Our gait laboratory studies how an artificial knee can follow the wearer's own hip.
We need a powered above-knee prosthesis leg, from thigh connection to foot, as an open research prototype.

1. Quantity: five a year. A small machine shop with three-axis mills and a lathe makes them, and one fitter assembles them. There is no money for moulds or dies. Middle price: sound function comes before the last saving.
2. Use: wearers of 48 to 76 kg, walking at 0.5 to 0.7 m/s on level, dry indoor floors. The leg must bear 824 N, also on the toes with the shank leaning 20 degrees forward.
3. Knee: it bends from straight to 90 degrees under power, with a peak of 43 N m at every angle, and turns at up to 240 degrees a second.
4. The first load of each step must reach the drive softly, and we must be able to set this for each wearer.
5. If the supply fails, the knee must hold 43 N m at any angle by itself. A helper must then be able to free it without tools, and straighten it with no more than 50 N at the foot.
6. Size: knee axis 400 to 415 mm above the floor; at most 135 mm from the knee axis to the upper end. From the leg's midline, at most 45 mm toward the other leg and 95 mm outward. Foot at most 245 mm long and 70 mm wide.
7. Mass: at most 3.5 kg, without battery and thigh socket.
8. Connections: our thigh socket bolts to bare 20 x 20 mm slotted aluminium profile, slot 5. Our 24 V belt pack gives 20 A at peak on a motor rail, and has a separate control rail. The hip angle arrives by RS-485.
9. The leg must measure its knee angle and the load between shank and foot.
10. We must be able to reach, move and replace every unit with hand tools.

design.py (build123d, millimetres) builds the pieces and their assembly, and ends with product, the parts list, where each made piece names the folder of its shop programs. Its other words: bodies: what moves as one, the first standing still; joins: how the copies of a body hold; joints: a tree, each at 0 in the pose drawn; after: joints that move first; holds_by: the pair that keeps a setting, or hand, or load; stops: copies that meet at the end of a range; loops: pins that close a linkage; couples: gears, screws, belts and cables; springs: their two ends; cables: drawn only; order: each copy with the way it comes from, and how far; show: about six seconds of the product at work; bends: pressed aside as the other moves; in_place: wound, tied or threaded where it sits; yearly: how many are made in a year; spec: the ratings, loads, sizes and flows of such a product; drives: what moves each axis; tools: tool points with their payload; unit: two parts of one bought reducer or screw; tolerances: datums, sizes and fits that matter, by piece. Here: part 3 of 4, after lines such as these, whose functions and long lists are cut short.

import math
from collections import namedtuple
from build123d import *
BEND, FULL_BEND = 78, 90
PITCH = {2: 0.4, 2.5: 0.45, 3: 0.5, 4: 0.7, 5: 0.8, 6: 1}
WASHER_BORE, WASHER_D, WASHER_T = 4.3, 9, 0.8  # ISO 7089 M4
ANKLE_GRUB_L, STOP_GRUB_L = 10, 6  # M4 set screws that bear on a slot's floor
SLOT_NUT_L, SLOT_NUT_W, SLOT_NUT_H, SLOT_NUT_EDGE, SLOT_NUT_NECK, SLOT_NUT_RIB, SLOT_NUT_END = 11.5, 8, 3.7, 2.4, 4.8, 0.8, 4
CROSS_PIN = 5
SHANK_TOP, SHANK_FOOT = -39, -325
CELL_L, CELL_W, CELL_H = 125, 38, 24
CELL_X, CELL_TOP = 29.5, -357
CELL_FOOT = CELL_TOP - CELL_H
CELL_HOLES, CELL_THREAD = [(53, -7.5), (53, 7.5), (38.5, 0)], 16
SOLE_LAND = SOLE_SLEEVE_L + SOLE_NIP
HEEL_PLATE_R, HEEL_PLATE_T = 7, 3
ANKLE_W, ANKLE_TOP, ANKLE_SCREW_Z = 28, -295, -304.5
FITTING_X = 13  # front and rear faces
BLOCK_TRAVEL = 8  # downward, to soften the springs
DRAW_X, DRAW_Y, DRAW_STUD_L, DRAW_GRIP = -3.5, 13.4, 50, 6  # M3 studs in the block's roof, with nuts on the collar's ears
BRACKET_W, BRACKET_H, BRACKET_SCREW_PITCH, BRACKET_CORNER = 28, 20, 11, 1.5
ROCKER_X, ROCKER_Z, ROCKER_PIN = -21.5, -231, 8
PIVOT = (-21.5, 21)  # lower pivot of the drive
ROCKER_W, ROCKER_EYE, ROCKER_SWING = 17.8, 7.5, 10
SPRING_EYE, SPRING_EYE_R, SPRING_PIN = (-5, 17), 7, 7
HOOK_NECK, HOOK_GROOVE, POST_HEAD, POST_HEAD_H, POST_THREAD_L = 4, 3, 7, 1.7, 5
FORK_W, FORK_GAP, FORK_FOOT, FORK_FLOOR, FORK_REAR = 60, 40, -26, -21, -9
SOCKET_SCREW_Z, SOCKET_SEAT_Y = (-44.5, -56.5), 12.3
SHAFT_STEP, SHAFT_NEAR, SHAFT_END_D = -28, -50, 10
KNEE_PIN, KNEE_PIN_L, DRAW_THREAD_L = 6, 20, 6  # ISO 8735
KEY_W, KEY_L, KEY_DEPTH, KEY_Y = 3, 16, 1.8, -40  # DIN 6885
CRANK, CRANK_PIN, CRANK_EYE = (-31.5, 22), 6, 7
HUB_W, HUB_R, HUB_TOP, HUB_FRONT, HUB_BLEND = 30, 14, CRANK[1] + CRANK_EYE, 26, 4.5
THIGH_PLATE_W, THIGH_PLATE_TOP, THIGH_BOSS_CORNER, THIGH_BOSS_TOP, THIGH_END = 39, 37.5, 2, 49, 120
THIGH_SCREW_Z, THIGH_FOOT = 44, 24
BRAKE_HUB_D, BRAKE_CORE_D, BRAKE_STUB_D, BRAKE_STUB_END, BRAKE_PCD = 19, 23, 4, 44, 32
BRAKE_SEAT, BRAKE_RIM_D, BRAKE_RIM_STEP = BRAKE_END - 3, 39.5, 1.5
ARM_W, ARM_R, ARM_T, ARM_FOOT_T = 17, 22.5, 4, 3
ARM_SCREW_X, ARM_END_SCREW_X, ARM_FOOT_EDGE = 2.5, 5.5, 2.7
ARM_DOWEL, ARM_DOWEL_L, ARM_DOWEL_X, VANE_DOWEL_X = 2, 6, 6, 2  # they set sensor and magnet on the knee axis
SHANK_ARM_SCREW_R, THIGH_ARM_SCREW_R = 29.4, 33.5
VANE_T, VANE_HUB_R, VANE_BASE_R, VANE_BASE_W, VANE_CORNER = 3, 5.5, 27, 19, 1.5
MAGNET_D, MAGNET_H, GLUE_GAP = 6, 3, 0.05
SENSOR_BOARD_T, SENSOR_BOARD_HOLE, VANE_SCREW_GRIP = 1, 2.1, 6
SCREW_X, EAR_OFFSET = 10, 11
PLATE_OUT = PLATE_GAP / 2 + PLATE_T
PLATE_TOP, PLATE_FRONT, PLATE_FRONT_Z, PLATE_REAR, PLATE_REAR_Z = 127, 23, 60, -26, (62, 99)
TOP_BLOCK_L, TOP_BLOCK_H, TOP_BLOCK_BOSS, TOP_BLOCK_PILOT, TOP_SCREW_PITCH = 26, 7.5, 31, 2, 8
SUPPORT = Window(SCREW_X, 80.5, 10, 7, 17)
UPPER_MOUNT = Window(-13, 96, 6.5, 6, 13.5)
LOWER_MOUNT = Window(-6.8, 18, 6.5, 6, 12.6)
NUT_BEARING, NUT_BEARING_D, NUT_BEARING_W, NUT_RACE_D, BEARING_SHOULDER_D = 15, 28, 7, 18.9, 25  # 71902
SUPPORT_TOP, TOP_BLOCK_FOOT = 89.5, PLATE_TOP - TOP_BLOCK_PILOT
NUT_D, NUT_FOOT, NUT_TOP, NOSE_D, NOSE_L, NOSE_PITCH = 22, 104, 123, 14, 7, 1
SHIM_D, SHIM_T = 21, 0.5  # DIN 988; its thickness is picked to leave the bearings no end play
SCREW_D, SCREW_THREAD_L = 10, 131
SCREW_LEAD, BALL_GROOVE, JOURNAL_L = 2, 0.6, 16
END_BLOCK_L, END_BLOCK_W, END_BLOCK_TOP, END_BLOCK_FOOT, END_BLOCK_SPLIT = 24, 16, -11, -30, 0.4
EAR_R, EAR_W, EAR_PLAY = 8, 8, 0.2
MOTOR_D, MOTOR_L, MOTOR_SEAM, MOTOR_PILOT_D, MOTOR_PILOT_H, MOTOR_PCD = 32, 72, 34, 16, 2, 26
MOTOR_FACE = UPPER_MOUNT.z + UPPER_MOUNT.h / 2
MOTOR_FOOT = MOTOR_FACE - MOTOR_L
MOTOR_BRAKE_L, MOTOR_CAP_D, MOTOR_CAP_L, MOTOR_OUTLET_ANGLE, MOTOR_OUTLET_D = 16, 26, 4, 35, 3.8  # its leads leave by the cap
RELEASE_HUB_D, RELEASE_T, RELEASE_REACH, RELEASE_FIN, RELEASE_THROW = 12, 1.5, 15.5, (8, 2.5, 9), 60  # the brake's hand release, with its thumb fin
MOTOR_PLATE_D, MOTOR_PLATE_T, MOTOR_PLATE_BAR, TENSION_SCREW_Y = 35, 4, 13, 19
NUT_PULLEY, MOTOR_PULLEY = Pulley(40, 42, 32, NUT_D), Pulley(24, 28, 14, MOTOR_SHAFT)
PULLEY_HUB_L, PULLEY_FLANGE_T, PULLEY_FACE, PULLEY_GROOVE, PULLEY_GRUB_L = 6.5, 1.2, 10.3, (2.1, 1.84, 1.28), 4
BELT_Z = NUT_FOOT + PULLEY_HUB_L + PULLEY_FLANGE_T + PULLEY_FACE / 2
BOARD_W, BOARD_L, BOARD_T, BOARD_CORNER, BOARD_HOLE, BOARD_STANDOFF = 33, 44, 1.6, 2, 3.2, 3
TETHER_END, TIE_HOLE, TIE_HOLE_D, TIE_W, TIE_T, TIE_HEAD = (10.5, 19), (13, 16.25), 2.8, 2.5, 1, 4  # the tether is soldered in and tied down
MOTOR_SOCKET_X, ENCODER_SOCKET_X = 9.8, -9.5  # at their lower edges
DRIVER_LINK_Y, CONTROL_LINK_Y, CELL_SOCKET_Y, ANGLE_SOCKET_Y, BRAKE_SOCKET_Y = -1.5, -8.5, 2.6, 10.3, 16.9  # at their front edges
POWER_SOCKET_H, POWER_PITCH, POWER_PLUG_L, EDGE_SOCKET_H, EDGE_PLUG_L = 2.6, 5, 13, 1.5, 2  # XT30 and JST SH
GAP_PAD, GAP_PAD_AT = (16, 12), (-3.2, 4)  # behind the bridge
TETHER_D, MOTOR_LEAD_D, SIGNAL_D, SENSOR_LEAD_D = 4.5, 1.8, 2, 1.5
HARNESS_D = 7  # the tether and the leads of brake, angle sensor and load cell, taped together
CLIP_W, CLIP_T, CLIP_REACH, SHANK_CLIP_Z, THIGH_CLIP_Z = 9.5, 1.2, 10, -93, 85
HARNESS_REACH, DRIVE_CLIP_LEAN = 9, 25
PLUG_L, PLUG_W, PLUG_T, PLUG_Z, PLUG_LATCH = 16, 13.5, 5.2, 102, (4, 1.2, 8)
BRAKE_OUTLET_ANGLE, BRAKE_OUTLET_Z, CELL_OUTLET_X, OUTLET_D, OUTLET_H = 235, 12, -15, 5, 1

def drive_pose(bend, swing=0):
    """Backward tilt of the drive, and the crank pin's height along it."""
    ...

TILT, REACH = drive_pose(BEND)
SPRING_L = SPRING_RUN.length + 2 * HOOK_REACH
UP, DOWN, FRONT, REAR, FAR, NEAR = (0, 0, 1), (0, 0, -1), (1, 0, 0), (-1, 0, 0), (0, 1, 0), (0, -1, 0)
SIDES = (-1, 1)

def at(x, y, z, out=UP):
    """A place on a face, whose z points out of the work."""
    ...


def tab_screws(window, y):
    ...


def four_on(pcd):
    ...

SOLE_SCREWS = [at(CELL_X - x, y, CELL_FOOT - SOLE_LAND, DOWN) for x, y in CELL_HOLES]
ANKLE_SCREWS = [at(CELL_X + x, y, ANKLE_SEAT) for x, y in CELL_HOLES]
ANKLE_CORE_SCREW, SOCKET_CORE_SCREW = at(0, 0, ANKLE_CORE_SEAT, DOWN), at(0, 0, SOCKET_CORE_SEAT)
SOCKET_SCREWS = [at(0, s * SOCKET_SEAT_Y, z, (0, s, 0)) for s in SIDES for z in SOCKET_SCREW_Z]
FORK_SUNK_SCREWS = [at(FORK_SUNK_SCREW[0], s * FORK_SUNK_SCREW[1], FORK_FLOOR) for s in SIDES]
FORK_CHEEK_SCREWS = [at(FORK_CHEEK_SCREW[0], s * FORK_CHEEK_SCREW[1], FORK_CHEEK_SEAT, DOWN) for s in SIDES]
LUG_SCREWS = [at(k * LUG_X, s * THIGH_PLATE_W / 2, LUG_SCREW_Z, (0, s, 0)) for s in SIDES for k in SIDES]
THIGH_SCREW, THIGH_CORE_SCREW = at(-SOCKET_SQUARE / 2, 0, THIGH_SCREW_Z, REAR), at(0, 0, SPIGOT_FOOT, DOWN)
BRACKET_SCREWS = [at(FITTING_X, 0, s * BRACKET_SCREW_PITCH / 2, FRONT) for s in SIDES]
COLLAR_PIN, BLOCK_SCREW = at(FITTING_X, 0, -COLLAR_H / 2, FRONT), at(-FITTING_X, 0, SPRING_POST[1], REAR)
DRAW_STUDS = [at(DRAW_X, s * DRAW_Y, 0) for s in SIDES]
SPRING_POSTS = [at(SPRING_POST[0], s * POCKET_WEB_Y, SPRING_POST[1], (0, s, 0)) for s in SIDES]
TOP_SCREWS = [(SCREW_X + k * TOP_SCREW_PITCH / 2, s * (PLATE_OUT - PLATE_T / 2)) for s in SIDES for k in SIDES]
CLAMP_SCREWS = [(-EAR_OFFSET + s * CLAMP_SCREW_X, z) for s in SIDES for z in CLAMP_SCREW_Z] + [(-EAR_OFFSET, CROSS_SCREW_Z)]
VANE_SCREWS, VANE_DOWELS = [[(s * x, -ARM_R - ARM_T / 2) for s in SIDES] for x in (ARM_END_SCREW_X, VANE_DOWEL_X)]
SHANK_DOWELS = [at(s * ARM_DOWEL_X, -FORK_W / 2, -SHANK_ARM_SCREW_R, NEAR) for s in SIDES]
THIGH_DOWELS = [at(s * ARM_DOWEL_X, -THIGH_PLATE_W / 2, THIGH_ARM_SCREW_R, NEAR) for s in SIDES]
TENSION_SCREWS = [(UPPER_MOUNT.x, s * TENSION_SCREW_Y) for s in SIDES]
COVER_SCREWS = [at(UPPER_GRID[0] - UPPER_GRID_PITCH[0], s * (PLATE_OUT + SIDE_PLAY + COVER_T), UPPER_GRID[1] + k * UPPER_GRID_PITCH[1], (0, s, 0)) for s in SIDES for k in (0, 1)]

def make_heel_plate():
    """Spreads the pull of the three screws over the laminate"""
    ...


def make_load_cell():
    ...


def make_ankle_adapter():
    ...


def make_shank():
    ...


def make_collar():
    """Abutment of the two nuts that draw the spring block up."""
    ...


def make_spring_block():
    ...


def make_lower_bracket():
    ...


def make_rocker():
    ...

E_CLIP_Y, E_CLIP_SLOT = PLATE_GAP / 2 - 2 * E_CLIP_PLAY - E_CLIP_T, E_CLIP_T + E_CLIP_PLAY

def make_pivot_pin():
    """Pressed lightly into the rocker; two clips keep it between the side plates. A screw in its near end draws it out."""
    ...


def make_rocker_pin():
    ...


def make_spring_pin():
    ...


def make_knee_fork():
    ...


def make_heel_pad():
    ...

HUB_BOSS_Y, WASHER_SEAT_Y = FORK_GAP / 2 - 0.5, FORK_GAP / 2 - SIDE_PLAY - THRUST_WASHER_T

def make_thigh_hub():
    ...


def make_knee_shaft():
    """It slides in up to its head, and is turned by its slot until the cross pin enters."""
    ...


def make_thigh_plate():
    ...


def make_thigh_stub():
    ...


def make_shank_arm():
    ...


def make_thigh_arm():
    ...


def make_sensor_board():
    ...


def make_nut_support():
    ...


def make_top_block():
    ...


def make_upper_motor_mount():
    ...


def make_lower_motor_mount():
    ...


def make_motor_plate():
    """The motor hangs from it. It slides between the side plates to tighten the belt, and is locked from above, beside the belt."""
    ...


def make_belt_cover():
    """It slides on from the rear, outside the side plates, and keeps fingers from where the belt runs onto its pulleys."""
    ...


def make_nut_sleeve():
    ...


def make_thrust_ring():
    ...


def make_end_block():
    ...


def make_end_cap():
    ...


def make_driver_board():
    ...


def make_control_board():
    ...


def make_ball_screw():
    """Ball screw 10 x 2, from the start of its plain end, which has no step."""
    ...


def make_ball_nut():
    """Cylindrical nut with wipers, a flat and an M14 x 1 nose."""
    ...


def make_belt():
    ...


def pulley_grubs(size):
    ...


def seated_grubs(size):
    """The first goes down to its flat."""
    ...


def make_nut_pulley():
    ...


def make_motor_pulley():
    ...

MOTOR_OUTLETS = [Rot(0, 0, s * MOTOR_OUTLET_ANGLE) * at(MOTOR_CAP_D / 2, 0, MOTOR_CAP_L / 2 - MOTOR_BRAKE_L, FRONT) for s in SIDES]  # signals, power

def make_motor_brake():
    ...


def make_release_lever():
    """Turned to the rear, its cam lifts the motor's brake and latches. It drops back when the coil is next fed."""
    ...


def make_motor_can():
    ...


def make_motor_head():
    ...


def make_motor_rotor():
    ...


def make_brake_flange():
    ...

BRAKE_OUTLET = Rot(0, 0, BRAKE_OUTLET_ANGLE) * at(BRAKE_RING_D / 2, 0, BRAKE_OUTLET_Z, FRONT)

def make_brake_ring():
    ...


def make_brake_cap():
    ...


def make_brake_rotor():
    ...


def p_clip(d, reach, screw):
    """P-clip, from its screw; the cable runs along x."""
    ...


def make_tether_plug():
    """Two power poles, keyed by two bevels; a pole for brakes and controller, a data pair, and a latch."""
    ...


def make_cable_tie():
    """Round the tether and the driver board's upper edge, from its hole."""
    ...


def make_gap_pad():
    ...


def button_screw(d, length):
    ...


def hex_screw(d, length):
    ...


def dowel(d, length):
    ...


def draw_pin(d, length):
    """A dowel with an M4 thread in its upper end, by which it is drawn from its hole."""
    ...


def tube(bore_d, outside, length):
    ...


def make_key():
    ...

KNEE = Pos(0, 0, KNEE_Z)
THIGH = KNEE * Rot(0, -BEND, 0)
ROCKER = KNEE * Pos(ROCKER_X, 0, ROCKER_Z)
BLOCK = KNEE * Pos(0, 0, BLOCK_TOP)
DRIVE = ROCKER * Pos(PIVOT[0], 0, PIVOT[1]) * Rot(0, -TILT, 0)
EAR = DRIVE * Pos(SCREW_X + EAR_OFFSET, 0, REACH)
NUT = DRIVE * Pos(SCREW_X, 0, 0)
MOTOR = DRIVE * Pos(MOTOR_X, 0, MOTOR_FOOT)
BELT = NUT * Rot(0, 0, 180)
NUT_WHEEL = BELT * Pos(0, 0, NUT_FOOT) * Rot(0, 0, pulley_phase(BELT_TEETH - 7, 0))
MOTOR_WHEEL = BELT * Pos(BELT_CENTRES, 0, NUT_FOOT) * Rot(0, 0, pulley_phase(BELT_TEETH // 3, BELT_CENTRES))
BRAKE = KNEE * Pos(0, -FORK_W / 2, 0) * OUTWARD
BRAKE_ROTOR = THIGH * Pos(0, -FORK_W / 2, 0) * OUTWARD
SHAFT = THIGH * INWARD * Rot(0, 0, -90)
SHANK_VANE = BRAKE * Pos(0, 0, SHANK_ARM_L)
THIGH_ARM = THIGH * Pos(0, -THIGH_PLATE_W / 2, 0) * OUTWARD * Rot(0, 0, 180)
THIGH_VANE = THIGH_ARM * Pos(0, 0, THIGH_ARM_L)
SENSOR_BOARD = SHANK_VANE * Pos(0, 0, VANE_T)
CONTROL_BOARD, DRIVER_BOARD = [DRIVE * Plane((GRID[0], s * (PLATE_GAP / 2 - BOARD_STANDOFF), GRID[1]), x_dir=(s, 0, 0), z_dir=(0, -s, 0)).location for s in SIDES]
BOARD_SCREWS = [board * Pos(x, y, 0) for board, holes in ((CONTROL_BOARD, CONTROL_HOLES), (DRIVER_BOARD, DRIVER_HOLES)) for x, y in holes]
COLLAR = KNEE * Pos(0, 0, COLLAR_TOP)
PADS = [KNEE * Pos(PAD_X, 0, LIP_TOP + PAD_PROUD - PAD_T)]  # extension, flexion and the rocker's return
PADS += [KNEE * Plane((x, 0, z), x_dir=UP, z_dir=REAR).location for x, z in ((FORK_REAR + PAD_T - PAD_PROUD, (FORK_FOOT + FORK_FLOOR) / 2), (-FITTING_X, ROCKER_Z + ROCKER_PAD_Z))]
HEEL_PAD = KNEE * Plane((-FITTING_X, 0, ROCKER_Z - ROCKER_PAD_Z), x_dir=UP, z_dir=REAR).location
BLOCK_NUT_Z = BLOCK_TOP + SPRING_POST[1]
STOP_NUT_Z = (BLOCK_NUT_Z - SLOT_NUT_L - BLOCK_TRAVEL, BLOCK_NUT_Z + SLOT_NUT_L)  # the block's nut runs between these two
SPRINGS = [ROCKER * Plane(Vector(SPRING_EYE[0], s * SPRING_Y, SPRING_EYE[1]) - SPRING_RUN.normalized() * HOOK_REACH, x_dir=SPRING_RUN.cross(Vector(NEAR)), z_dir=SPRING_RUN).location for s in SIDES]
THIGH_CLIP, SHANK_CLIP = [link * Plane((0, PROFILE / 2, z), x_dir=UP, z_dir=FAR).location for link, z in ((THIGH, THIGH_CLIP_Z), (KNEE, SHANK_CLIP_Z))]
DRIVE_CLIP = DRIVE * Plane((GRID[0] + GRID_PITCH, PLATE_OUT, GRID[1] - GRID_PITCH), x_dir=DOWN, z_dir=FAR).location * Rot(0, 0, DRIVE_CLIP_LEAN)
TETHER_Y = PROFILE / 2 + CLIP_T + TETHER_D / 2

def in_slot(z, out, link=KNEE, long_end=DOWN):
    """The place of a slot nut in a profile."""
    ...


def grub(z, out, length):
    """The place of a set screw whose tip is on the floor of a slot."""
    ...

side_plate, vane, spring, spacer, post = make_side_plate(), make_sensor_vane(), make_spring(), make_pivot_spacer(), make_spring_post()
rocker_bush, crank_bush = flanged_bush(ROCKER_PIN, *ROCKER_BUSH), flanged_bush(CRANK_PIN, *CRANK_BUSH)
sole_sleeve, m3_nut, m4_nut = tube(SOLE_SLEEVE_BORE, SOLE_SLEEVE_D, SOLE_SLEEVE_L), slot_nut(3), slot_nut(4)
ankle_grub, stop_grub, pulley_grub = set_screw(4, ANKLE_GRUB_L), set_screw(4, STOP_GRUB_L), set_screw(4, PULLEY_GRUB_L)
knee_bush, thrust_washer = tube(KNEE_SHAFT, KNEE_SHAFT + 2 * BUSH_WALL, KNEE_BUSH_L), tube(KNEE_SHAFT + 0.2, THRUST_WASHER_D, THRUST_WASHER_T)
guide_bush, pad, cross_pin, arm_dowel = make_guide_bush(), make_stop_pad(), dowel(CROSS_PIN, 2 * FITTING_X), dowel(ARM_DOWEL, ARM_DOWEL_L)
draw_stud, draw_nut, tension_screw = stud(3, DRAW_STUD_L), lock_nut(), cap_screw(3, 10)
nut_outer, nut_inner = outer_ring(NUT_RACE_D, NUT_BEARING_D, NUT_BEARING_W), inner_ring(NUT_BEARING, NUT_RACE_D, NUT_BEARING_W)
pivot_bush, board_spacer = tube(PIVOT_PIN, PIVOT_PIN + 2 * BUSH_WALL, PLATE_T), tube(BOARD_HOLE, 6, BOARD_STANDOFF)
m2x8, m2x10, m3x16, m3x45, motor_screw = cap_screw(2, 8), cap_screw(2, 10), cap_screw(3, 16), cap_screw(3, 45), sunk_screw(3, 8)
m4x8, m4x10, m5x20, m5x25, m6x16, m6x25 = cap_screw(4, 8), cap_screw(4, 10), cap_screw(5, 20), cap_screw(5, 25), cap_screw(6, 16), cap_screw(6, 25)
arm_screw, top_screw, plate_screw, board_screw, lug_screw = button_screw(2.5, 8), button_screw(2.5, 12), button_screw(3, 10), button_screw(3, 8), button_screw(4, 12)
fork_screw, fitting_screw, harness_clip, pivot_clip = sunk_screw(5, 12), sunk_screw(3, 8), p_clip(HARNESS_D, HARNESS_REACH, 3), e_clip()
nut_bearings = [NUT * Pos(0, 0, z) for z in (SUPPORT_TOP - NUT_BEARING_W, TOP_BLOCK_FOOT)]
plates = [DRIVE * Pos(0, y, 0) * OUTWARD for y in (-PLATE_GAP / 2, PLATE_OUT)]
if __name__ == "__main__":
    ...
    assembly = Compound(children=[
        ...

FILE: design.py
        KNEE * Pos(CELL_X, 0, CELL_TOP - CELL_H / 2) * make_load_cell(),  # Load cell-1
        *[KNEE * p * Pos(0, 0, -SOLE_LAND) * sole_sleeve for p in SOLE_SCREWS],  # Sole sleeve
        KNEE * Pos(0, 0, CELL_FOOT - SOLE_LAND - HEEL_PLATE_T) * make_heel_plate(),  # Heel plate-1
        *[KNEE * p * Pos(0, 0, HEEL_PLATE_T) * m6x25 for p in SOLE_SCREWS],  # Sole screw
        KNEE * make_ankle_adapter(),  # Ankle adapter-1
        *[KNEE * p * m6x16 for p in ANKLE_SCREWS],  # Ankle screw
        KNEE * Pos(0, 0, SHANK_FOOT) * make_shank(),  # Shank-1
        KNEE * ANKLE_CORE_SCREW * m5x25,  # Lower core screw-1
        *[KNEE * grub(ANKLE_SCREW_Z, out, ANKLE_GRUB_L) * ankle_grub for out in (NEAR, FAR)],  # Ankle set screw
        ROCKER * Pos(-ROCKER_X, 0, 0) * make_lower_bracket(),  # Lower bracket-1
        *[in_slot(ROCKER_Z + s * BRACKET_SCREW_PITCH / 2, FRONT, long_end=(0, 0, s)) * m3_nut for s in SIDES],  # Bracket nut
        *[KNEE * Pos(0, 0, ROCKER_Z) * p * fitting_screw for p in BRACKET_SCREWS],  # Bracket screw
        KNEE * at(0, -FITTING_X, ROCKER_Z, FAR) * cross_pin,  # Bracket cross pin-1
        BLOCK * make_spring_block(),  # Spring block-1
        in_slot(BLOCK_NUT_Z, REAR) * m4_nut,  # Block nut-1
        BLOCK * BLOCK_SCREW * hex_screw(4, 8),  # Block screw-1
        *[BLOCK * p * post for p in SPRING_POSTS],  # Spring post
        *[in_slot(z, REAR) * m4_nut for z in STOP_NUT_Z],  # Stop nut
        *[KNEE * grub(z, REAR, STOP_GRUB_L) * stop_grub for z in STOP_NUT_Z],  # Stop set screw
        COLLAR * make_collar(),  # Collar-1
        COLLAR * COLLAR_PIN * Pos(0, 0, -2 * FITTING_X) * cross_pin,  # Collar cross pin-1
        *[BLOCK * p * Pos(0, 0, DRAW_STUD_L - DRAW_GRIP) * draw_stud for p in DRAW_STUDS],  # Draw stud
        *[COLLAR * p * draw_nut for p in DRAW_STUDS],  # Draw nut
        *[in_slot(z, (0, s, 0)) * m4_nut for s in SIDES for z in SOCKET_SCREW_Z],  # Socket nut
        *[KNEE * p * m4x8 for p in SOCKET_SCREWS],  # Socket screw
        KNEE * SOCKET_CORE_SCREW * m5x20,  # Upper core screw-1
        KNEE * make_knee_fork(),  # Knee fork-1
        *[KNEE * p * fork_screw for p in FORK_SUNK_SCREWS],  # Fork screw
        *[KNEE * p * m4x10 for p in FORK_CHEEK_SCREWS],  # Cheek screw
        *[p * pad for p in PADS],  # Stop pad
        HEEL_PAD * make_heel_pad(),  # Heel pad-1
        *[KNEE * at(0, s * FORK_GAP / 2, 0, (0, s, 0)) * knee_bush for s in SIDES],  # Knee bush
        *[THIGH * at(0, s * WASHER_SEAT_Y, 0, (0, s, 0)) * thrust_washer for s in SIDES],  # Thrust washer
        THIGH * make_thigh_hub(),  # Thigh hub-1
        SHAFT * make_knee_shaft(),  # Knee shaft-1
        THIGH * Pos(0, 0, -KNEE_PIN_L / 2) * draw_pin(KNEE_PIN, KNEE_PIN_L),  # Knee cross pin-1
        THIGH * Pos(0, KEY_Y, SHAFT_END_D / 2 - KEY_DEPTH) * Rot(0, 0, 90) * make_key(),  # Key-1
        THIGH * make_thigh_plate(),  # Thigh plate-1
        *[THIGH * p * lug_screw for p in LUG_SCREWS],  # Lug screw
        THIGH * Pos(0, 0, THIGH_FOOT) * make_thigh_stub(),  # Thigh stub-1
        THIGH * THIGH_CORE_SCREW * m5x20,  # Thigh core screw-1
        in_slot(THIGH_SCREW_Z, REAR, THIGH) * m4_nut,  # Thigh nut-1
        THIGH * THIGH_SCREW * tube(WASHER_BORE, WASHER_D, WASHER_T),  # Thigh washer-1
        THIGH * THIGH_SCREW * Pos(0, 0, WASHER_T) * button_screw(4, 10),  # Thigh screw-1

        BRAKE * make_brake_flange(),  # Brake flange-1
        BRAKE * make_brake_ring(),  # Brake ring-1
        BRAKE * make_brake_cap(),  # Brake cap-1
        BRAKE_ROTOR * make_brake_rotor(),  # Brake rotor-1
        *[BRAKE * Pos(x, y, BRAKE_SEAT) * m3x45 for x, y in four_on(BRAKE_PCD)],  # Brake screw
        BRAKE * make_shank_arm(),  # Shank arm-1
        THIGH_ARM * make_thigh_arm(),  # Thigh arm-1
        *[arm * Pos(s * ARM_SCREW_X, -r, ARM_FOOT_T) * arm_screw for arm, r in ((BRAKE, SHANK_ARM_SCREW_R), (THIGH_ARM, THIGH_ARM_SCREW_R)) for s in SIDES],  # Arm screw
        *[link * p * Pos(0, 0, -ARM_DOWEL_L / 2) * arm_dowel for link, places in ((KNEE, SHANK_DOWELS), (THIGH, THIGH_DOWELS)) for p in places],  # Arm dowel
        *[end * Pos(x, y, -ARM_DOWEL_L / 2 - 0.2) * arm_dowel for end in (SHANK_VANE, THIGH_VANE) for x, y in VANE_DOWELS],  # Vane dowel
        *[p * vane for p in (SHANK_VANE, THIGH_VANE)],  # Sensor vane
        SENSOR_BOARD * make_sensor_board(),  # Sensor board-1
        *[SENSOR_BOARD * Pos(x, y, SENSOR_BOARD_T) * m2x10 for x, y in VANE_SCREWS],  # Sensor screw
        *[THIGH_VANE * Pos(x, y, VANE_T) * m2x8 for x, y in VANE_SCREWS],  # Vane screw
        THIGH_VANE * dowel(MAGNET_D, MAGNET_H),  # Magnet-1
        ROCKER * make_rocker(),  # Rocker-1
        *[ROCKER * at(0, s * ROCKER_W / 2, 0, (0, s, 0)) * rocker_bush for s in SIDES],  # Rocker bush
        ROCKER * at(0, 0, 0, FAR) * make_rocker_pin(),  # Rocker pin-1
        ROCKER * at(SPRING_EYE[0], 0, SPRING_EYE[1], FAR) * make_spring_pin(),  # Spring pin-1
        *[p * spring for p in SPRINGS],  # Spring
        ROCKER * at(PIVOT[0], 0, PIVOT[1], FAR) * make_pivot_pin(),  # Pivot pin-1
        *[ROCKER * Plane((PIVOT[0], s * E_CLIP_Y, PIVOT[1]), x_dir=UP, z_dir=(0, s, 0)).location * pivot_clip for s in SIDES],  # Pivot clip
        *[ROCKER * at(PIVOT[0], s * ROCKER_W / 2, PIVOT[1], (0, s, 0)) * spacer for s in SIDES],  # Pivot spacer
        *[p * side_plate for p in plates],  # Side plate
        *[p * pivot_bush for p in plates],  # Pivot bush
        DRIVE * make_nut_support(),  # Nut support-1
        DRIVE * make_upper_motor_mount(),  # Upper motor mount-1
        DRIVE * make_lower_motor_mount(),  # Lower motor mount-1
        *[DRIVE * p * plate_screw for s in SIDES for w in (SUPPORT, UPPER_MOUNT, LOWER_MOUNT) for p in tab_screws(w, s * PLATE_OUT)],  # Plate screw
        NUT * Pos(0, 0, PLATE_TOP) * make_top_block(),  # Top block-1
        *[DRIVE * Pos(x, y, PLATE_TOP + TOP_BLOCK_H) * top_screw for x, y in TOP_SCREWS],  # Top screw
        *[NUT * at(0, 0, z, out) * guide_bush for z, out in ((SUPPORT_TOP - NUT_BEARING_W, DOWN), (TOP_BLOCK_FOOT + NUT_BEARING_W, UP))],  # Guide bush
        *[p * nut_outer for p in nut_bearings],  # Nut bearing outer ring
        *[p * nut_inner for p in nut_bearings],  # Nut bearing inner ring
        NUT * Pos(0, 0, SUPPORT_TOP) * make_nut_sleeve(),  # Nut sleeve-1
        NUT_WHEEL * make_ball_nut(),  # Ball nut-1
        NUT * Pos(0, 0, NUT_TOP) * tube(NUT_BEARING, SHIM_D, SHIM_T),  # Shim-1
        NUT * Pos(0, 0, NUT_TOP + SHIM_T) * make_thrust_ring(),  # Thrust ring-1
        NUT_WHEEL * make_nut_pulley(),  # Nut pulley-1
        MOTOR_WHEEL * make_motor_pulley(),  # Motor pulley-1
        *[wheel * p * pulley_grub for wheel, size in ((NUT_WHEEL, NUT_PULLEY), (MOTOR_WHEEL, MOTOR_PULLEY)) for p in seated_grubs(size)],  # Pulley set screw
        BELT * Pos(0, 0, BELT_Z) * make_belt(),  # Belt-1
        MOTOR * make_motor_can(),  # Motor can-1
        MOTOR * make_motor_head(),  # Motor head-1
        MOTOR * make_motor_brake(),  # Motor brake-1
        MOTOR * Pos(0, 0, -MOTOR_BRAKE_L) * Rot(0, 0, 90) * make_release_lever(),  # Release lever-1
        MOTOR_WHEEL * Pos(0, 0, MOTOR_FOOT - NUT_FOOT) * make_motor_rotor(),  # Motor rotor-1
        DRIVE * Pos(0, 0, MOTOR_FACE) * make_motor_plate(),  # Motor plate-1
        *[MOTOR * Pos(x, y, MOTOR_L + MOTOR_PLATE_T) * motor_screw for x, y in four_on(MOTOR_PCD)],  # Motor screw
        *[DRIVE * Pos(x, y, MOTOR_FACE + MOTOR_PLATE_T) * tension_screw for x, y in TENSION_SCREWS],  # Tension screw
        DRIVE * make_belt_cover(),  # Belt cover-1
        *[DRIVE * p * board_screw for p in COVER_SCREWS],  # Cover screw
        EAR * Pos(-EAR_OFFSET, 0, END_BLOCK_FOOT) * make_ball_screw(),  # Ball screw-1
        EAR * make_end_block(),  # End block-1
        EAR * make_end_cap(),  # End cap-1
        *[EAR * at(x, END_BLOCK_W / 2, z, FAR) * m3x16 for x, z in CLAMP_SCREWS],  # Clamp screw
        *[EAR * at(0, s * EAR_W / 2, 0, (0, s, 0)) * crank_bush for s in SIDES],  # Crank bush
        THIGH * at(CRANK[0], -HUB_W / 2, CRANK[1], FAR) * draw_pin(CRANK_PIN, HUB_W),  # Crank pin-1
        DRIVER_BOARD * make_driver_board(),  # Driver board-1
        CONTROL_BOARD * make_control_board(),  # Control board-1
        *[p * Pos(0, 0, -BOARD_STANDOFF) * board_spacer for p in BOARD_SCREWS],  # Board spacer
        *[p * Pos(0, 0, BOARD_T) * board_screw for p in BOARD_SCREWS],  # Board screw
        DRIVER_BOARD * Pos(*GAP_PAD_AT, -BOARD_STANDOFF) * make_gap_pad(),  # Gap pad-1
        DRIVER_BOARD * Pos(*TIE_HOLE) * make_cable_tie(),  # Cable tie-1
        in_slot(SHANK_CLIP_Z, FAR) * m3_nut,  # Harness nut-1
        *[p * harness_clip for p in (SHANK_CLIP, DRIVE_CLIP)],  # Harness clip
        *[p * Pos(0, 0, 2 * CLIP_T) * board_screw for p in (SHANK_CLIP, DRIVE_CLIP)],  # Harness screw
        in_slot(THIGH_CLIP_Z, FAR, THIGH) * m4_nut,  # Clip nut-1
        THIGH_CLIP * p_clip(TETHER_D, CLIP_REACH, 4),  # Cable clip-1
        THIGH_CLIP * Pos(0, 0, 2 * CLIP_T) * button_screw(4, 8),  # Clip screw-1
        THIGH * Pos(-CLIP_REACH, TETHER_Y, PLUG_Z) * make_tether_plug(),  # Tether plug-1
    ])


# ---------------------------------------------------------------- product

def point(frame, x=0.0, y=0.0, z=0.0):
    return [round(v, 3) for v in (frame * Pos(x, y, z)).position]


def way(frame, direction):
    return [round(v, 5) for v in (frame * Pos(*direction)).position - frame.position]


def copies(name, *numbers):
    """Names of copies: these numbers, or 1 to n if one number is given."""
    return [f"{name}-{n}" for n in (numbers if len(numbers) > 1 else range(1, numbers[0] + 1))]


def made(name, material, finish="aluminium", **more):
    return {name: {"folder": name.lower().replace(" ", "_"), "material": material, "finish": finish, **more}}


def bought(names, what, **more):
    return {name: {"bought": what, **more} for name in names.split(", ")}


def thread(d, start, end, male=False, pitch=None):
    return {"male": male, "d": d, "pitch": pitch or PITCH[d], "from": list(start), "to": list(end)}


def slot_nuts(names, d, grams):
    return bought(names, f"T-slot nut for profile, slot 5, M{d}, drop-in with ball, steel", material="mild steel", finish="zinc steel", grams=grams,
                  threads=[thread(d, (0, 0, SLOT_NUT_RIB), (0, 0, -SLOT_NUT_H))])


def hard_dowel(name, d, length, grams):
    return bought(name, f"hardened dowel pin {d} m6 x {length}, steel, ISO 8734", material=HARDENED, finish="ground steel", grams=grams)


def pulley_threads(size):
    return [thread(4, point(p, z=-PULLEY_GRUB_L), point(p, z=(size.hub - size.bore) / 2 - PULLEY_GRUB_L)) for p in pulley_grubs(size)]


def via(body, frame, *places):
    """Points of a cable on one body: each a place and the way that the cable runs there."""
    return [[body, point(frame, *place), way(frame, Vector(direction).normalized())] for place, direction in places]


def cable(d, *through, finish="#b4b4b4 rubber"):
    return {"d": d, "finish": finish, "through": through}


def put(names, direction=None, travel=30):
    step = {"put": names if isinstance(names, list) else names.split(", ")}
    return {**step, "from": list(direction), "travel": travel} if direction else step


ALLOY, HARD_ALLOY, STEEL, BRONZE = "aluminium 6061-T6", "aluminium 7075-T6", "alloy steel 42CrMo4", "phosphor bronze"
COMPOSITE, HARDENED, LAMINATE = "mild steel strip with sintered bronze and PTFE lining", "hardened steel, 60 HRC", "phenolic laminate"
MOTOR_NAME = "brushed DC motor 32 x 88, 24 V 110 W, 8270 rpm, 0.12 N m, with 512-count encoder, thermistor and power-off brake 0.4 N m 6 W with self-resetting hand release, shaft at both ends"
BRAKE_NAME = "spring-applied brake with planetary gearbox 42 x 41, 24 V 6 W, 15 N m, keyed bore 10, with hand release that springs back"
SCREW_NAME = "ball screw and cylindrical nut 10 x 2, thread 131 long, crests ground h6 with rounded edges, plain end, 2.5 kN, 4 kN static"
NUT_BEARING_NAME = "angular contact ball bearing 71902, 15 x 28 x 7, 25 degrees, sealed"
STRAIGHT_REACH, FOLDED_REACH = drive_pose(0, ROCKER_SWING)[1], drive_pose(FULL_BEND)[1]
DRAW_NUTS, DRAW_TURNS = ("near draw nut", "far draw nut"), 360 * BLOCK_TRAVEL / PITCH[3]
ALONG, AGAINST, BEHIND = way(DRIVE, UP), way(DRIVE, DOWN), way(DRIVE, REAR)
BODY_WEIGHT, PEAK_TORQUE, TOE_OFF = 824, 43, 20  # N, N m and degrees, of a wearer of 76 kg as he walks

# Cable ways
BOARD_EDGE, EDGE_SOCKET = BOARD_W / 2, BOARD_T + EDGE_SOCKET_H
UNDER_LIP, BEHIND_SHANK = (-4, 6.9), -16
Strand = namedtuple("Strand", "across out")  # a cable's place in the harness: toward the inside of its loop, and toward the far side
TETHER_STRAND, BRAKE_STRAND, ANGLE_STRAND, CELL_STRAND = Strand(0, 1.25), Strand(2.2, -1.1), Strand(0, -2.7), Strand(-2.2, -1.1)
SERVICE_LOOP = [("shank", KNEE, (-2.5, 26, -134), (-0.2, -0.25, 1)), ("shank", KNEE, (3, 31, -176), UP), ("drive", DRIVE, (29.5, 32.7, 15.5), FRONT)]


def harness(strand):
    """One cable's way down through the shank's clip, round the service loop, and up through the drive's clip."""
    in_clip = lambda body, clip: [(body, clip, (s * CLIP_W / 2, -HARNESS_REACH, HARNESS_D / 2 + CLIP_T), FRONT) for s in (1, -1)]
    points = []
    for body, frame, place, direction in in_clip("shank", SHANK_CLIP) + SERVICE_LOOP + in_clip("drive", DRIVE_CLIP):
        along = -Vector(way(frame, Vector(direction).normalized()))
        spot = Plane(point(frame, *place), x_dir=along.cross(Vector(NEAR)), z_dir=along).location
        points += via(body, spot, ((strand.across, strand.out, 0), UP))
    return points


def into_control(y):
    """The end of a lead, through its plug into a socket at the control board's front edge."""
    return via("drive", CONTROL_BOARD, *[((-BOARD_EDGE - out, y, EDGE_SOCKET), FRONT) for out in (EDGE_PLUG_L, 0)])


TETHER_WAY = [
    *via("thigh", THIGH, ((-CLIP_REACH, TETHER_Y, PLUG_Z), DOWN), ((-CLIP_REACH, TETHER_Y, THIGH_CLIP_Z - CLIP_W / 2), DOWN), ((8, 35, 20), (0.3, 0, -1))),
    *via("shank", KNEE, ((8, 35, -20), (-0.3, 0, -1)), ((-4, 26, -53), (-0.3, -0.5, -1))), *harness(TETHER_STRAND),
    *via("drive", DRIVE, ((29, 26, 63.5), (0, -0.8, 0.7))),
    *via("drive", DRIVER_BOARD, *[((x, TETHER_END[1], BOARD_T + TETHER_D / 2), REAR) for x in (BOARD_EDGE - 1, TETHER_END[0])]),
]
MOTOR_WAYS = [[
    *via("drive", MOTOR * MOTOR_OUTLETS[1], ((0, 0, OUTLET_H), UP)),
    *via("drive", DRIVE, ((-3, 15 + s, 11 - s), FRONT)),
    *via("drive", DRIVER_BOARD, *[((MOTOR_SOCKET_X + s * POWER_PITCH / 2, -BOARD_L / 2 - out, BOARD_T + POWER_SOCKET_H), FAR) for out in (POWER_PLUG_L, POWER_PLUG_L / 2)]),
] for s in SIDES]
ENCODER_WAY = [
    *via("drive", MOTOR * MOTOR_OUTLETS[0], ((0, 0, OUTLET_H), UP)), *via("drive", DRIVE, ((-1, -16, 11), FRONT)),
    *via("drive", CONTROL_BOARD, *[((ENCODER_SOCKET_X, -BOARD_L / 2 - out, EDGE_SOCKET), FAR) for out in (POWER_PLUG_L - 1, 0)]),
]
LINK_WAY = [
    *via("drive", DRIVER_BOARD, *[((BOARD_EDGE + out, DRIVER_LINK_Y, EDGE_SOCKET), FRONT) for out in (0, EDGE_PLUG_L)]),
    *via("drive", DRIVE, ((24.5, 0, 49), NEAR)), *into_control(CONTROL_LINK_Y),
]
BRAKE_WAY = [
    *via("shank", BRAKE * BRAKE_OUTLET, ((0, 0, OUTLET_H), UP)),
    *via("shank", KNEE, ((-18, -30, -33), (0.1, 0.7, -0.7)), ((BEHIND_SHANK, -2, -59), (0, 0.7, -0.7)), ((-13.5, 12, -77), (0.3, 0.3, -1))), *harness(BRAKE_STRAND),
    *via("drive", DRIVE, ((27.5, 22, 51.5), (0.1, -1, 0.4)), ((27, -6, 68), (-0.1, -1, 0.4))), *into_control(BRAKE_SOCKET_Y),
]
ANGLE_WAY = [
    *via("shank", SENSOR_BOARD, ((0, -VANE_BASE_R, SENSOR_BOARD_T + EDGE_SOCKET_H), NEAR)),
    *via("shank", KNEE, ((-2, -70, -33), (-0.5, 1, 0.2)), ((-10.5, -48, -29), (-0.1, 1, 0)), ((-12, -27, -30), (-0.2, 1, -0.6)), ((BEHIND_SHANK, -2, -53), (0, 0.7, -0.7)), ((-13, 13, -74), (0.6, 0.1, -1))),
    *harness(ANGLE_STRAND), *via("drive", DRIVE, ((25, 22, 53), (0.1, -1, 0.3)), ((25, -7, 62), (-0.1, -1, 0.3))), *into_control(ANGLE_SOCKET_Y),
]
CELL_WAY = [
    *via("shank", KNEE, ((CELL_OUTLET_X, CELL_W / 2 + OUTLET_H, CELL_TOP - CELL_H / 2), FAR), ((-14, 28, -360), (0.1, 0, 1)), ((0, 14, -288), (0, -0.4, 1)), ((0, 6.5, -268), UP),
         ((*UNDER_LIP, -248), UP), ((*UNDER_LIP, -160), UP), ((0.5, 6.5, -130), UP), ((1, 11.5, -113), (0.2, 0.4, 1)), ((7, 14, -88), UP), ((0, 13.8, -81), REAR)),
    *harness(CELL_STRAND), *via("drive", DRIVE, ((24, 26, 56.5), (0.1, -1, 0.4)), ((22.5, 12, 57.5), NEAR), ((23.5, -9, 56), NEAR)), *into_control(CELL_SOCKET_Y),
]

product = {
    "name": "Powered knee prosthesis leg",
    "yearly": 5,
    "pieces": {
        **made("Sole", LAMINATE, "#e6df1e plastic"), **made("Heel plate", "stainless steel 304", "bright steel"),
        **made("Ankle adapter", HARD_ALLOY), **made("Shank", ALLOY), **made("Thigh stub", ALLOY),
        **made("Lower bracket", HARD_ALLOY), **made("Spring block", ALLOY), **made("Collar", ALLOY), **made("Rocker", HARD_ALLOY),
        **made("Shank socket", ALLOY), **made("Knee fork", HARD_ALLOY), **made("Thigh hub", HARD_ALLOY), **made("Thigh plate", HARD_ALLOY),
        **made("Shank arm", HARD_ALLOY), **made("Thigh arm", HARD_ALLOY), **made("Sensor vane", ALLOY),
        **made("Side plate", ALLOY), **made("Top block", HARD_ALLOY), **made("Nut support", HARD_ALLOY),
        **made("Upper motor mount", ALLOY), **made("Lower motor mount", ALLOY), **made("Motor plate", ALLOY), **made("Belt cover", ALLOY), **made("End block", HARD_ALLOY), **made("End cap", HARD_ALLOY),
        **made("Knee shaft", STEEL, "bright steel"), **made("Pivot pin", STEEL, "bright steel"), **made("Rocker pin", STEEL, "bright steel"), **made("Spring pin", STEEL, "bright steel"),
        **made("Nut sleeve", STEEL, "bright steel"), **made("Thrust ring", STEEL, "bright steel"), **made("Pivot spacer", "brass C360", "brass"), **made("Guide bush", BRONZE, "bronze"),
        **made("Spring", "spring steel", "#c08a1e paint"), **made("Stop pad", "rubber NBR", "#d2d2d0 rubber"), **made("Heel pad", "rubber NBR", "#d2d2d0 rubber"),
        **made("Driver board", "FR4", "black plastic"), **made("Control board", "FR4", "black plastic"), **made("Sensor board", "FR4", "white plastic"),
        **bought("Load cell", "single-point load cell 125 x 38 x 24, 150 kg, 2 mV/V", material=ALLOY, finish="aluminium", grams=260,
                 threads=[thread(6, (s * x, y, s * CELL_H / 2), (s * x, y, s * (CELL_H / 2 - CELL_THREAD))) for s in SIDES for x, y in CELL_HOLES]),
        **bought("Motor can", MOTOR_NAME, material="mild steel", finish="bright steel", grams=145), **bought("Motor brake", MOTOR_NAME, material="mild steel", finish="bright steel", grams=60),
        **bought("Motor head", MOTOR_NAME, material="mild steel", finish="black paint", grams=160,
                 threads=[thread(3, (x, y, MOTOR_L), (x, y, MOTOR_L - 6)) for x, y in four_on(MOTOR_PCD)]),
        **bought("Motor rotor", MOTOR_NAME, material="stainless steel", finish="bright steel", grams=20),
        **bought("Release lever", MOTOR_NAME, material="stainless steel", finish="bright steel", grams=3),
        **bought("Brake flange", BRAKE_NAME, material="stainless steel", finish="bright steel", grams=55),
        **bought("Brake ring", BRAKE_NAME, material="mild steel", finish="black paint", grams=190),
        **bought("Brake cap", BRAKE_NAME, material="stainless steel", finish="bright steel", grams=40),
        **bought("Brake rotor", BRAKE_NAME, material="stainless steel", finish="bright steel", grams=75),
        **bought("Ball screw", SCREW_NAME, material="bearing steel", finish="bright steel", grams=73,
                 threads=[thread(SCREW_D, (0, 0, -SCREW_THREAD_L), (0, 0, 0), True, SCREW_LEAD)]),
        **bought("Ball nut", SCREW_NAME, material="bearing steel", finish="grey steel", grams=52,
                 threads=[thread(SCREW_D, (0, 0, -NOSE_L), (0, 0, NUT_TOP - NUT_FOOT), False, SCREW_LEAD), thread(NOSE_D, (0, 0, -NOSE_L), (0, 0, 0), True, NOSE_PITCH)]),
        **bought("Nut pulley", "timing pulley HTD 3M, 40 teeth, 9 mm belt, bore 22, counterbored", material=ALLOY, finish="aluminium", grams=29, threads=pulley_threads(NUT_PULLEY)),
        **bought("Motor pulley", "timing pulley HTD 3M, 24 teeth, 9 mm belt, bore 6", material=ALLOY, finish="aluminium", grams=15, threads=pulley_threads(MOTOR_PULLEY)),
        **bought("Belt", "timing belt round-tooth 3 mm, 9 wide, endless, 171 long, 57 teeth", material="rubber", finish="#8a8a8a plastic", grams=3.4, flexible=True),
        **bought("Knee bush", "wrapped composite bush 12 x 14 x 8", material=COMPOSITE, finish="tin-plated steel", grams=2.5),
        **bought("Thrust washer", "composite thrust washer 12 x 24 x 1.5", material=COMPOSITE, finish="tin-plated steel", grams=3.8),
        **bought("Nut bearing outer ring", NUT_BEARING_NAME, material="bearing steel", finish="bright steel", grams=11),
        **bought("Nut bearing inner ring", NUT_BEARING_NAME, material="bearing steel", finish="bright steel", grams=5),
        **bought("Rocker bush", "flanged composite bush 8 x 10 x 7.5, flange 15", material=COMPOSITE, finish="tin-plated steel", grams=2.3),
        **bought("Pivot bush", "wrapped composite bush 8 x 10 x 5", material=COMPOSITE, finish="tin-plated steel", grams=1.1),
        **bought("Crank bush", "flanged plain bush 6 x 8 x 4.8, flange 12, plastic", material="filled pa6 with solid lubricant", finish="dark grey plastic", grams=0.25),
        **bought("Sole sleeve", "compression limiter for M6, 6.4 x 9 x 11", material="stainless steel", finish="bright steel", grams=2.7),
        **bought("Shim", "shim ring 15 x 21 x 0.5, steel, DIN 988", material="steel strip, cold rolled", finish="steel", grams=0.67),
        **slot_nuts("Socket nut, Block nut, Stop nut, Clip nut, Thigh nut", 4, 2.4), **slot_nuts("Bracket nut, Harness nut", 3, 2.6),
        **bought("Spring post", "grooved spring post M4 x 5, head 7", material="stainless steel", finish="bright steel", grams=1.4,
                 threads=[thread(4, (0, 0, 0), (0, 0, -POST_THREAD_L), True)]),
        **bought("Key", "parallel key DIN6885 A 3 x 3 x 16, steel C45", material="steel C45", finish="bright steel", grams=1.1),
        **bought("Board spacer", "round spacer M3 x 3, bore 3.2, outside 6, nylon", material="PA6", finish="white plastic", grams=0.07),
        **bought("Cable clip", "P-clip for cable 4.5, hole M4, nylon", material="PA6", finish="white plastic", grams=0.6),
        **bought("Harness clip", "P-clip for cable 7, hole M3, nylon", material="PA6", finish="white plastic", grams=0.7),
        **bought("Tether plug", "latching cable plug, 2 power and 3 signal poles, 15 A, 30 A peak", material="PA6", finish="black plastic", grams=2),
        **bought("Cable tie", "cable tie 2.5 x 100, nylon, 80 N", material="PA6", finish="white plastic", grams=0.15, flexible=True),
        **bought("Gap pad", "thermal gap pad 16 x 12 x 3.5, 3 W/mK, self-adhesive", material="silicone", finish="grey rubber", grams=2),
        **bought("Magnet", "disc magnet 6 x 3, magnetised across, neodymium", material="neodymium", finish="bright steel", grams=0.64),
        **bought("Crank pin", "hardened dowel pin 6 m6 x 30 with M4 draw thread, ISO 8735", material=HARDENED, finish="ground steel", grams=6,
                 threads=[thread(4, (0, 0, HUB_W), (0, 0, HUB_W - DRAW_THREAD_L))]),
        **hard_dowel("Bracket cross pin, Collar cross pin", CROSS_PIN, 2 * FITTING_X, 4), **bought("Arm dowel, Vane dowel", "ISO2338 2x6"),
        **bought("Knee cross pin", "hardened dowel pin 6 m6 x 20 with M4 draw thread and air flat, ISO 8735", material=HARDENED, finish="ground steel", grams=3.8,
                 threads=[thread(4, (0, 0, KNEE_PIN_L), (0, 0, KNEE_PIN_L - DRAW_THREAD_L))]),
        # Every screw is set with thread-locking compound
        **bought("Ankle set screw", "ISO4026 M4x10", finish="bright steel"), **bought("Stop set screw", "ISO4026 M4x6", finish="bright steel"),
        **bought("Pulley set screw", "ISO4026 M4x4"), **bought("Pivot clip", "DIN6799 7", finish="bright steel"),
        **bought("Bracket screw, Motor screw", "ISO10642 M3x8", finish="bright steel"), **bought("Tension screw", "ISO4762 M3x10", finish="bright steel"),
        **bought("Block screw", "ISO4017 M4x8", finish="bright steel"), **bought("Draw nut", "ISO10511 M3", finish="bright steel"),  # a spanner reaches them from the side
        **bought("Draw stud", "ROD M3x50", finish="bright steel"),
        **bought("Sole screw", "ISO4762 M6x25"), **bought("Ankle screw", "ISO4762 M6x16", finish="bright steel"),
        **bought("Lower core screw", "ISO4762 M5x25"), **bought("Upper core screw, Thigh core screw", "ISO4762 M5x20"), **bought("Fork screw", "ISO10642 M5x12"),
        **bought("Socket screw", "ISO4762 M4x8", finish="bright steel"), **bought("Cheek screw", "ISO4762 M4x10", finish="bright steel"),
        **bought("Brake screw", "ISO4762 M3x45", finish="bright steel"), **bought("Clamp screw", "ISO4762 M3x16", finish="black steel"),
        **bought("Sensor screw", "ISO4762 M2x10", finish="bright steel"), **bought("Vane screw", "ISO4762 M2x8", finish="bright steel"),
        **bought("Lug screw", "ISO7380 M4x12", finish="bright steel"), **bought("Clip screw", "ISO7380 M4x8", finish="bright steel"),
        **bought("Thigh screw", "ISO7380 M4x10", finish="bright steel"), **bought("Thigh washer", "ISO7089 M4"),
        **bought("Plate screw", "ISO7380 M3x10", finish="bright steel"), **bought("Board screw", "ISO7380 M3x8"), **bought("Harness screw, Cover screw", "ISO7380 M3x8", finish="bright steel"),
        **bought("Top screw", "ISO7380 M2.5x12", finish="bright steel"), **bought("Arm screw", "ISO7380 M2.5x8", finish="bright steel"),
    },
    "bodies": {
        "shank": ["Shank-1"],
        "thigh": ["Thigh hub-1", "Knee shaft-1", "Knee cross pin-1", "Key-1", "Thigh plate-1", "Thigh stub-1", "Thigh nut-1", "Thigh washer-1", "Thigh screw-1", "Brake rotor-1", "Crank pin-1",
                  "Thigh arm-1", "Sensor vane-2", "Magnet-1", *copies("Arm screw", 3, 4), *copies("Vane screw", 2), *copies("Lug screw", 4), *copies("Thrust washer", 2),
                  "Thigh core screw-1", *copies("Arm dowel", 3, 4), *copies("Vane dowel", 3, 4), "Clip nut-1", "Cable clip-1", "Clip screw-1", "Tether plug-1"],
        "spring block": ["Spring block-1", "Block nut-1", "Block screw-1", *copies("Spring post", 2), *copies("Draw stud", 2)],
        **{nut: [copy] for nut, copy in zip(DRAW_NUTS, copies("Draw nut", 2))},
        "rocker": ["Rocker-1", "Spring pin-1", "Pivot pin-1", *copies("Pivot clip", 2), *copies("Rocker bush", 2), *copies("Pivot spacer", 2)],
        "drive": ["Nut support-1", "Upper motor mount-1", "Lower motor mount-1", "Top block-1", "Motor can-1", "Motor head-1", "Belt-1", "Driver board-1", "Control board-1",
                  *copies("Side plate", 2), *copies("Pivot bush", 2), *copies("Plate screw", 12), *copies("Top screw", 4), *copies("Motor screw", 4),
                  *copies("Nut bearing outer ring", 2), *copies("Board spacer", 4), *copies("Board screw", 4),
                  "Motor brake-1", "Motor plate-1", "Belt cover-1", *copies("Cover screw", 4), *copies("Tension screw", 2), *copies("Guide bush", 2), "Gap pad-1", "Cable tie-1", "Harness clip-2", "Harness screw-2"],
        "screw": ["Ball screw-1", "End block-1", "End cap-1", *copies("Crank bush", 2), *copies("Clamp screw", 5)],
        "nut": ["Ball nut-1", "Nut sleeve-1", "Shim-1", "Thrust ring-1", "Nut pulley-1", *copies("Pulley set screw", 2), *copies("Nut bearing inner ring", 2)],
        "rotor": ["Motor rotor-1", "Motor pulley-1", *copies("Pulley set screw", 3, 4)],
        "release": ["Release lever-1"],
    },
    "joins": [
        *[[bush, "Knee fork-1", "press"] for bush in copies("Knee bush", 2)], ["Guide bush-1", "Nut support-1", "press"], ["Guide bush-2", "Top block-1", "press"],
        ["Nut bearing outer ring-1", "Nut support-1", "press"], ["Nut bearing outer ring-2", "Top block-1", "press"],
        ["Nut bearing inner ring-1", "Nut sleeve-1", "press"], ["Nut bearing inner ring-2", "Thrust ring-1", "press"],
        ["Knee cross pin-1", "Thigh hub-1", "press"], ["Crank pin-1", "Thigh hub-1", "press"], ["Key-1", "Knee shaft-1", "press"],
        ["Bracket cross pin-1", "Lower bracket-1", "press"], ["Rocker pin-1", "Lower bracket-1", "press"], ["Collar cross pin-1", "Collar-1", "press"],
        *[[pin, seat, "press"] for name, seats in (("Arm dowel", ("Shank socket-1", "Thigh plate-1")), ("Vane dowel", ("Shank arm-1", "Thigh arm-1")))
          for pin, seat in zip(copies(name, 4), sorted(2 * seats))],
        ["Spring pin-1", "Rocker-1", "press"], ["Pivot pin-1", "Rocker-1", "press"], *[[clip, "Pivot pin-1", "snap"] for clip in copies("Pivot clip", 2)],
        *[[f"Crank bush-{n}", "End block-1", "press"] for n in (1, 2)],
        *[[f"Rocker bush-{n}", "Rocker-1", "press"] for n in (1, 2)], *[[f"Pivot bush-{n}", f"Side plate-{n}", "press"] for n in (1, 2)],
        *[[f"Stop pad-{n}", "Knee fork-1" if n < 3 else "Lower bracket-1", "glue"] for n in (1, 2, 3)], ["Heel pad-1", "Lower bracket-1", "glue"], ["Magnet-1", "Sensor vane-2", "glue"],
        *[[washer, "Thigh hub-1", "glue"] for washer in copies("Thrust washer", 2)], *[[stud, "Spring block-1", "glue"] for stud in copies("Draw stud", 2)],
        # Epoxy fills the play of these two sockets, so that they can't rock; a core screw locks each
        ["Thigh stub-1", "Thigh plate-1", "glue"], ["Shank-1", "Ankle adapter-1", "glue"],
        ["Lower bracket-1", "Shank-1", "glue"],  # bedded in epoxy likewise, so that the shank backs the heel's ledges
        ["Rocker pin-1", "Lower bracket-1", "glue"],  # retaining compound in its press fit
        ["Gap pad-1", "Side plate-2", "glue"], ["Cable tie-1", "Driver board-1", "tie"],
    ],
    # Each vane is screwed to its arm and the two are reamed together for their dowels; they then stay a pair
    "tolerances": {"together": [["Sensor vane", "Shank arm"], ["Sensor vane", "Thigh arm"]]},

    "joints": [
        {"name": "knee", "type": "hinge", "on": "shank", "moves": "thigh", "at": point(KNEE), "axis": NEAR, "range": [-BEND, FULL_BEND - BEND]},
        {"name": "rocker", "type": "hinge", "on": "shank", "moves": "rocker", "at": point(ROCKER), "axis": NEAR, "range": [0, ROCKER_SWING]},
        {"name": "lower pivot", "type": "hinge", "on": "rocker", "moves": "drive", "at": point(DRIVE), "axis": NEAR},
        {"name": "stroke", "type": "slide", "on": "drive", "moves": "screw", "at": point(NUT, z=NUT_FOOT), "axis": ALONG, "range": [round(FOLDED_REACH - REACH, 2), round(STRAIGHT_REACH - REACH, 2)]},
        {"name": "nut", "type": "hinge", "on": "drive", "moves": "nut", "at": point(NUT, z=NUT_FOOT), "axis": ALONG},
        {"name": "motor", "type": "hinge", "on": "drive", "moves": "rotor", "at": point(MOTOR, z=MOTOR_L), "axis": ALONG},
        {"name": "release", "type": "hinge", "on": "drive", "moves": "release", "at": point(MOTOR, z=-MOTOR_BRAKE_L), "axis": ALONG, "range": [0, RELEASE_THROW], "holds_by": ["Release lever-1", "Motor brake-1"]},
        {"name": "preload", "type": "slide", "on": "shank", "moves": "spring block", "at": point(BLOCK), "axis": UP, "range": [-BLOCK_TRAVEL, 0], "holds_by": ["Block nut-1", "Shank-1"],
         "after": dict.fromkeys(DRAW_NUTS, DRAW_TURNS)},
        *[{"name": nut, "type": "screw", "on": "spring block", "moves": nut, "at": point(COLLAR * p), "axis": UP, "pitch": PITCH[3], "range": [0, DRAW_TURNS]} for nut, p in zip(DRAW_NUTS, DRAW_STUDS)],
    ],
    "loops": [{"between": ["screw", "thigh"], "at": point(EAR), "axis": NEAR}],
    "couples": [
        {"follows": "nut", "drive": "stroke", "ratio": -360 / SCREW_LEAD, "between": ["Ball nut-1", "Ball screw-1"], "unit": True},
        {"follows": "motor", "drive": "nut", "between": ["Motor pulley-1", "Nut pulley-1"], "belt": "Belt-1", "ratio": round(NUT_PULLEY.teeth / MOTOR_PULLEY.teeth, 4)},
    ],
    "stops": [
        {"joint": "knee", "at": -BEND, "between": ["Thigh hub-1", "Stop pad-1"]}, {"joint": "knee", "at": FULL_BEND - BEND, "between": ["Thigh hub-1", "Stop pad-2"]},
        {"joint": "rocker", "at": 0, "between": ["Rocker-1", "Shank-1"]}, {"joint": "rocker", "at": ROCKER_SWING, "between": ["Rocker-1", "Lower bracket-1"]},
        {"joint": "preload", "at": -BLOCK_TRAVEL, "between": ["Block nut-1", "Stop nut-1"]}, {"joint": "preload", "at": 0, "between": ["Block nut-1", "Stop nut-2"]},
        *[{"joint": nut, "at": 0, "between": [copy, "Collar-1"]} for nut, copy in zip(DRAW_NUTS, copies("Draw nut", 2))],
    ],
    "bends": [["Heel pad-1", "Rocker-1"], ["Stop pad-3", "Rocker-1"]],
    # The springs pull 113 N each, and 155 at full swing: 500 MPa of shear in the coil, 680 to 920 of bending in the hooks. The draw nuts slacken them.
    # They hold the rocker on its nose up to 5 N m at the knee. From 7 its heel squeezes the buffer, and then lies on the bracket's ledges: 46 mm2, with 70 MPa in walking and 170 at the motor's peak.
    "springs": [{"copy": f"Spring-{n}", "from": ["rocker", point(p)], "to": ["spring block", point(p, z=SPRING_L)]} for n, p in enumerate(SPRINGS, 1)],
    # Motor 0.12 N m, 0.55 at 20 A; belt 40:24; lead 2; 85 % efficient: 530 N rated and 2440 N peak in the screw, and 165 mm/s.
    # Its lever is 33 mm straight, 37 at 15 degrees, 39 at 35 and 18 at 90. Walking gets 17 to 20 N m rated and 80 at peak; each rating listed is the least of the whole bend.
    # Without power the motor's brake holds 1880 N through the screw and the knee's brake 15 N m: together 76 N m straight, 84 at 15 degrees and 49 at 90.
    # It is geared for walking at 0.5 to 0.7 m/s: a swing to 65 degrees and back takes 0.5 s at full speed, of the 0.8 s that this pace allows.
    "drives": [{"joint": "knee", "by": ["Motor head-1", "Motor rotor-1"], "rated": 9.5, "peak": 44, "speed": 240, "brake": True}],
    "tools": [{"on": "Thigh stub-1", "at": point(THIGH, z=THIGH_END), "payload_kg": 5}],
    # The wearer's belt pack feeds two rails by the tether (2 x 1 mm2, 3 x 0.25 mm2) to the driver board. They part at its cells: each has its own pole of a
    #   circuit breaker (10 A slow and 2 A, which trip together, and on a flat pack too) and its own contact of the stop button.
    # 24 V, 5.5 A and 20 A at peak: the motor alone, two leads of 0.75 mm2, XT30. The bridge rectifies synchronously; its 14 milliohms lose 0.4 W, 5.6 at peak, by the gap pad to the side plate.
    #   A shunt in the motor's line reads its current both ways, and two comparators open the bridge beyond 20 A. What the motor feeds back charges the pack; cut off, a 1500 W suppressor takes it.
    # RUN, 24 V, 0.6 A: through a 1 A fuse and a diode on the driver board, the gate drivers by a 12 V regulator, and by the link cable the control board.
    #   Breaker, stop button and plug each part it from the motor's rail as well as from the cells, so both brakes close whatever the controller or a back-driven motor does.
    #   Knee brake and motor brake, 0.25 A each: low-side switch with a freewheel diode; brake lead and encoder lead.
    # 5 V, 0.2 A: step-down converter on RUN; the driver board has a small regulator of its own. The link cable also carries the bridge's signals and the current's reading.
    #   Motor encoder and thermistor: counter and analogue input, encoder lead. Knee angle sensor: analogue input, sensor lead. Load cell: HX711, screened lead. Hip angle: RS-485 pair in the tether.
    # Between the clips on shank and drive the harness hangs in a service loop, which takes the rocker's and the drive's swing.
    "cables": [
        cable(TETHER_D, *TETHER_WAY), *[cable(MOTOR_LEAD_D, *lead, finish=f"{colour} rubber") for lead, colour in zip(MOTOR_WAYS, ("black", "red"))],
        *[cable(SIGNAL_D, *lead) for lead in (ENCODER_WAY, LINK_WAY, BRAKE_WAY, CELL_WAY)], cable(SENSOR_LEAD_D, *ANGLE_WAY),
    ],
    "order": [
        put("Sole-1"), put("Load cell-1", UP), put(copies("Sole sleeve", 3), DOWN, 45), put("Heel plate-1", DOWN), put(copies("Sole screw", 3), DOWN, 45),
        {"group": "pylon", "steps": [put("Ankle adapter-1"), put("Shank-1", UP), put("Lower core screw-1", DOWN, 45), put("Ankle set screw-1", NEAR), put("Ankle set screw-2", FAR)]},
        put("@pylon", UP), put(copies("Ankle screw", 3), UP),
        # The load cell's lead is laid in its slot before the fittings go on
        put(copies("Bracket nut", 2), UP, 210), put("Lower bracket-1", UP, 210), put("Bracket cross pin-1", NEAR), put(copies("Bracket screw", 2), FRONT), put("Stop pad-3, Heel pad-1", REAR),
        put("Stop nut-1", UP, 165), put("Block nut-1", UP, 150), put("Stop nut-2", UP, 150), put(copies("Stop set screw", 2), REAR),
        put("Spring block-1", UP, 150), put("Block screw-1", REAR), put(copies("Draw stud", 2), UP), put("Collar-1", UP, 110), put("Collar cross pin-1", FRONT), put(copies("Draw nut", 2), UP),
        put("Harness nut-1", UP, 65), put(copies("Socket nut", 2, 4), UP), put(copies("Socket nut", 1, 3), UP), put("Shank socket-1", UP, 35), put("Upper core screw-1", UP),
        put(copies("Socket screw", 2), NEAR), put(copies("Socket screw", 3, 4), FAR),
        {"group": "fork", "steps": [put("Knee fork-1"), put("Knee bush-1", NEAR), put("Knee bush-2", FAR), put("Stop pad-1", UP), put("Stop pad-2", REAR)]},
        put("@fork", UP), put(copies("Fork screw", 2), UP, 60), put(copies("Cheek screw", 2), DOWN),
        {"group": "hub", "steps": [put("Thigh hub-1"), put("Thrust washer-1", NEAR), put("Thrust washer-2", FAR)]},
        put("@hub", UP, 70), put("Knee shaft-1", FAR, 85), put("Knee cross pin-1", way(THIGH, UP), 45), put("Key-1", way(THIGH, UP)),
        put("Brake flange-1, Brake ring-1, Brake cap-1, Brake rotor-1", NEAR), put(copies("Brake screw", 4), NEAR, 50),
        {"group": "thigh", "steps": [put("Thigh plate-1"), put("Thigh stub-1", way(THIGH, UP)), put("Thigh core screw-1", way(THIGH, DOWN)),
                                     put("Thigh nut-1", way(THIGH, UP), 90), put("Thigh washer-1", way(THIGH, REAR)), put("Thigh screw-1", way(THIGH, REAR))]},
        put("@thigh", way(THIGH, UP)), put(copies("Lug screw", 2), NEAR), put(copies("Lug screw", 3, 4), FAR), put(copies("Arm dowel", 4), NEAR),
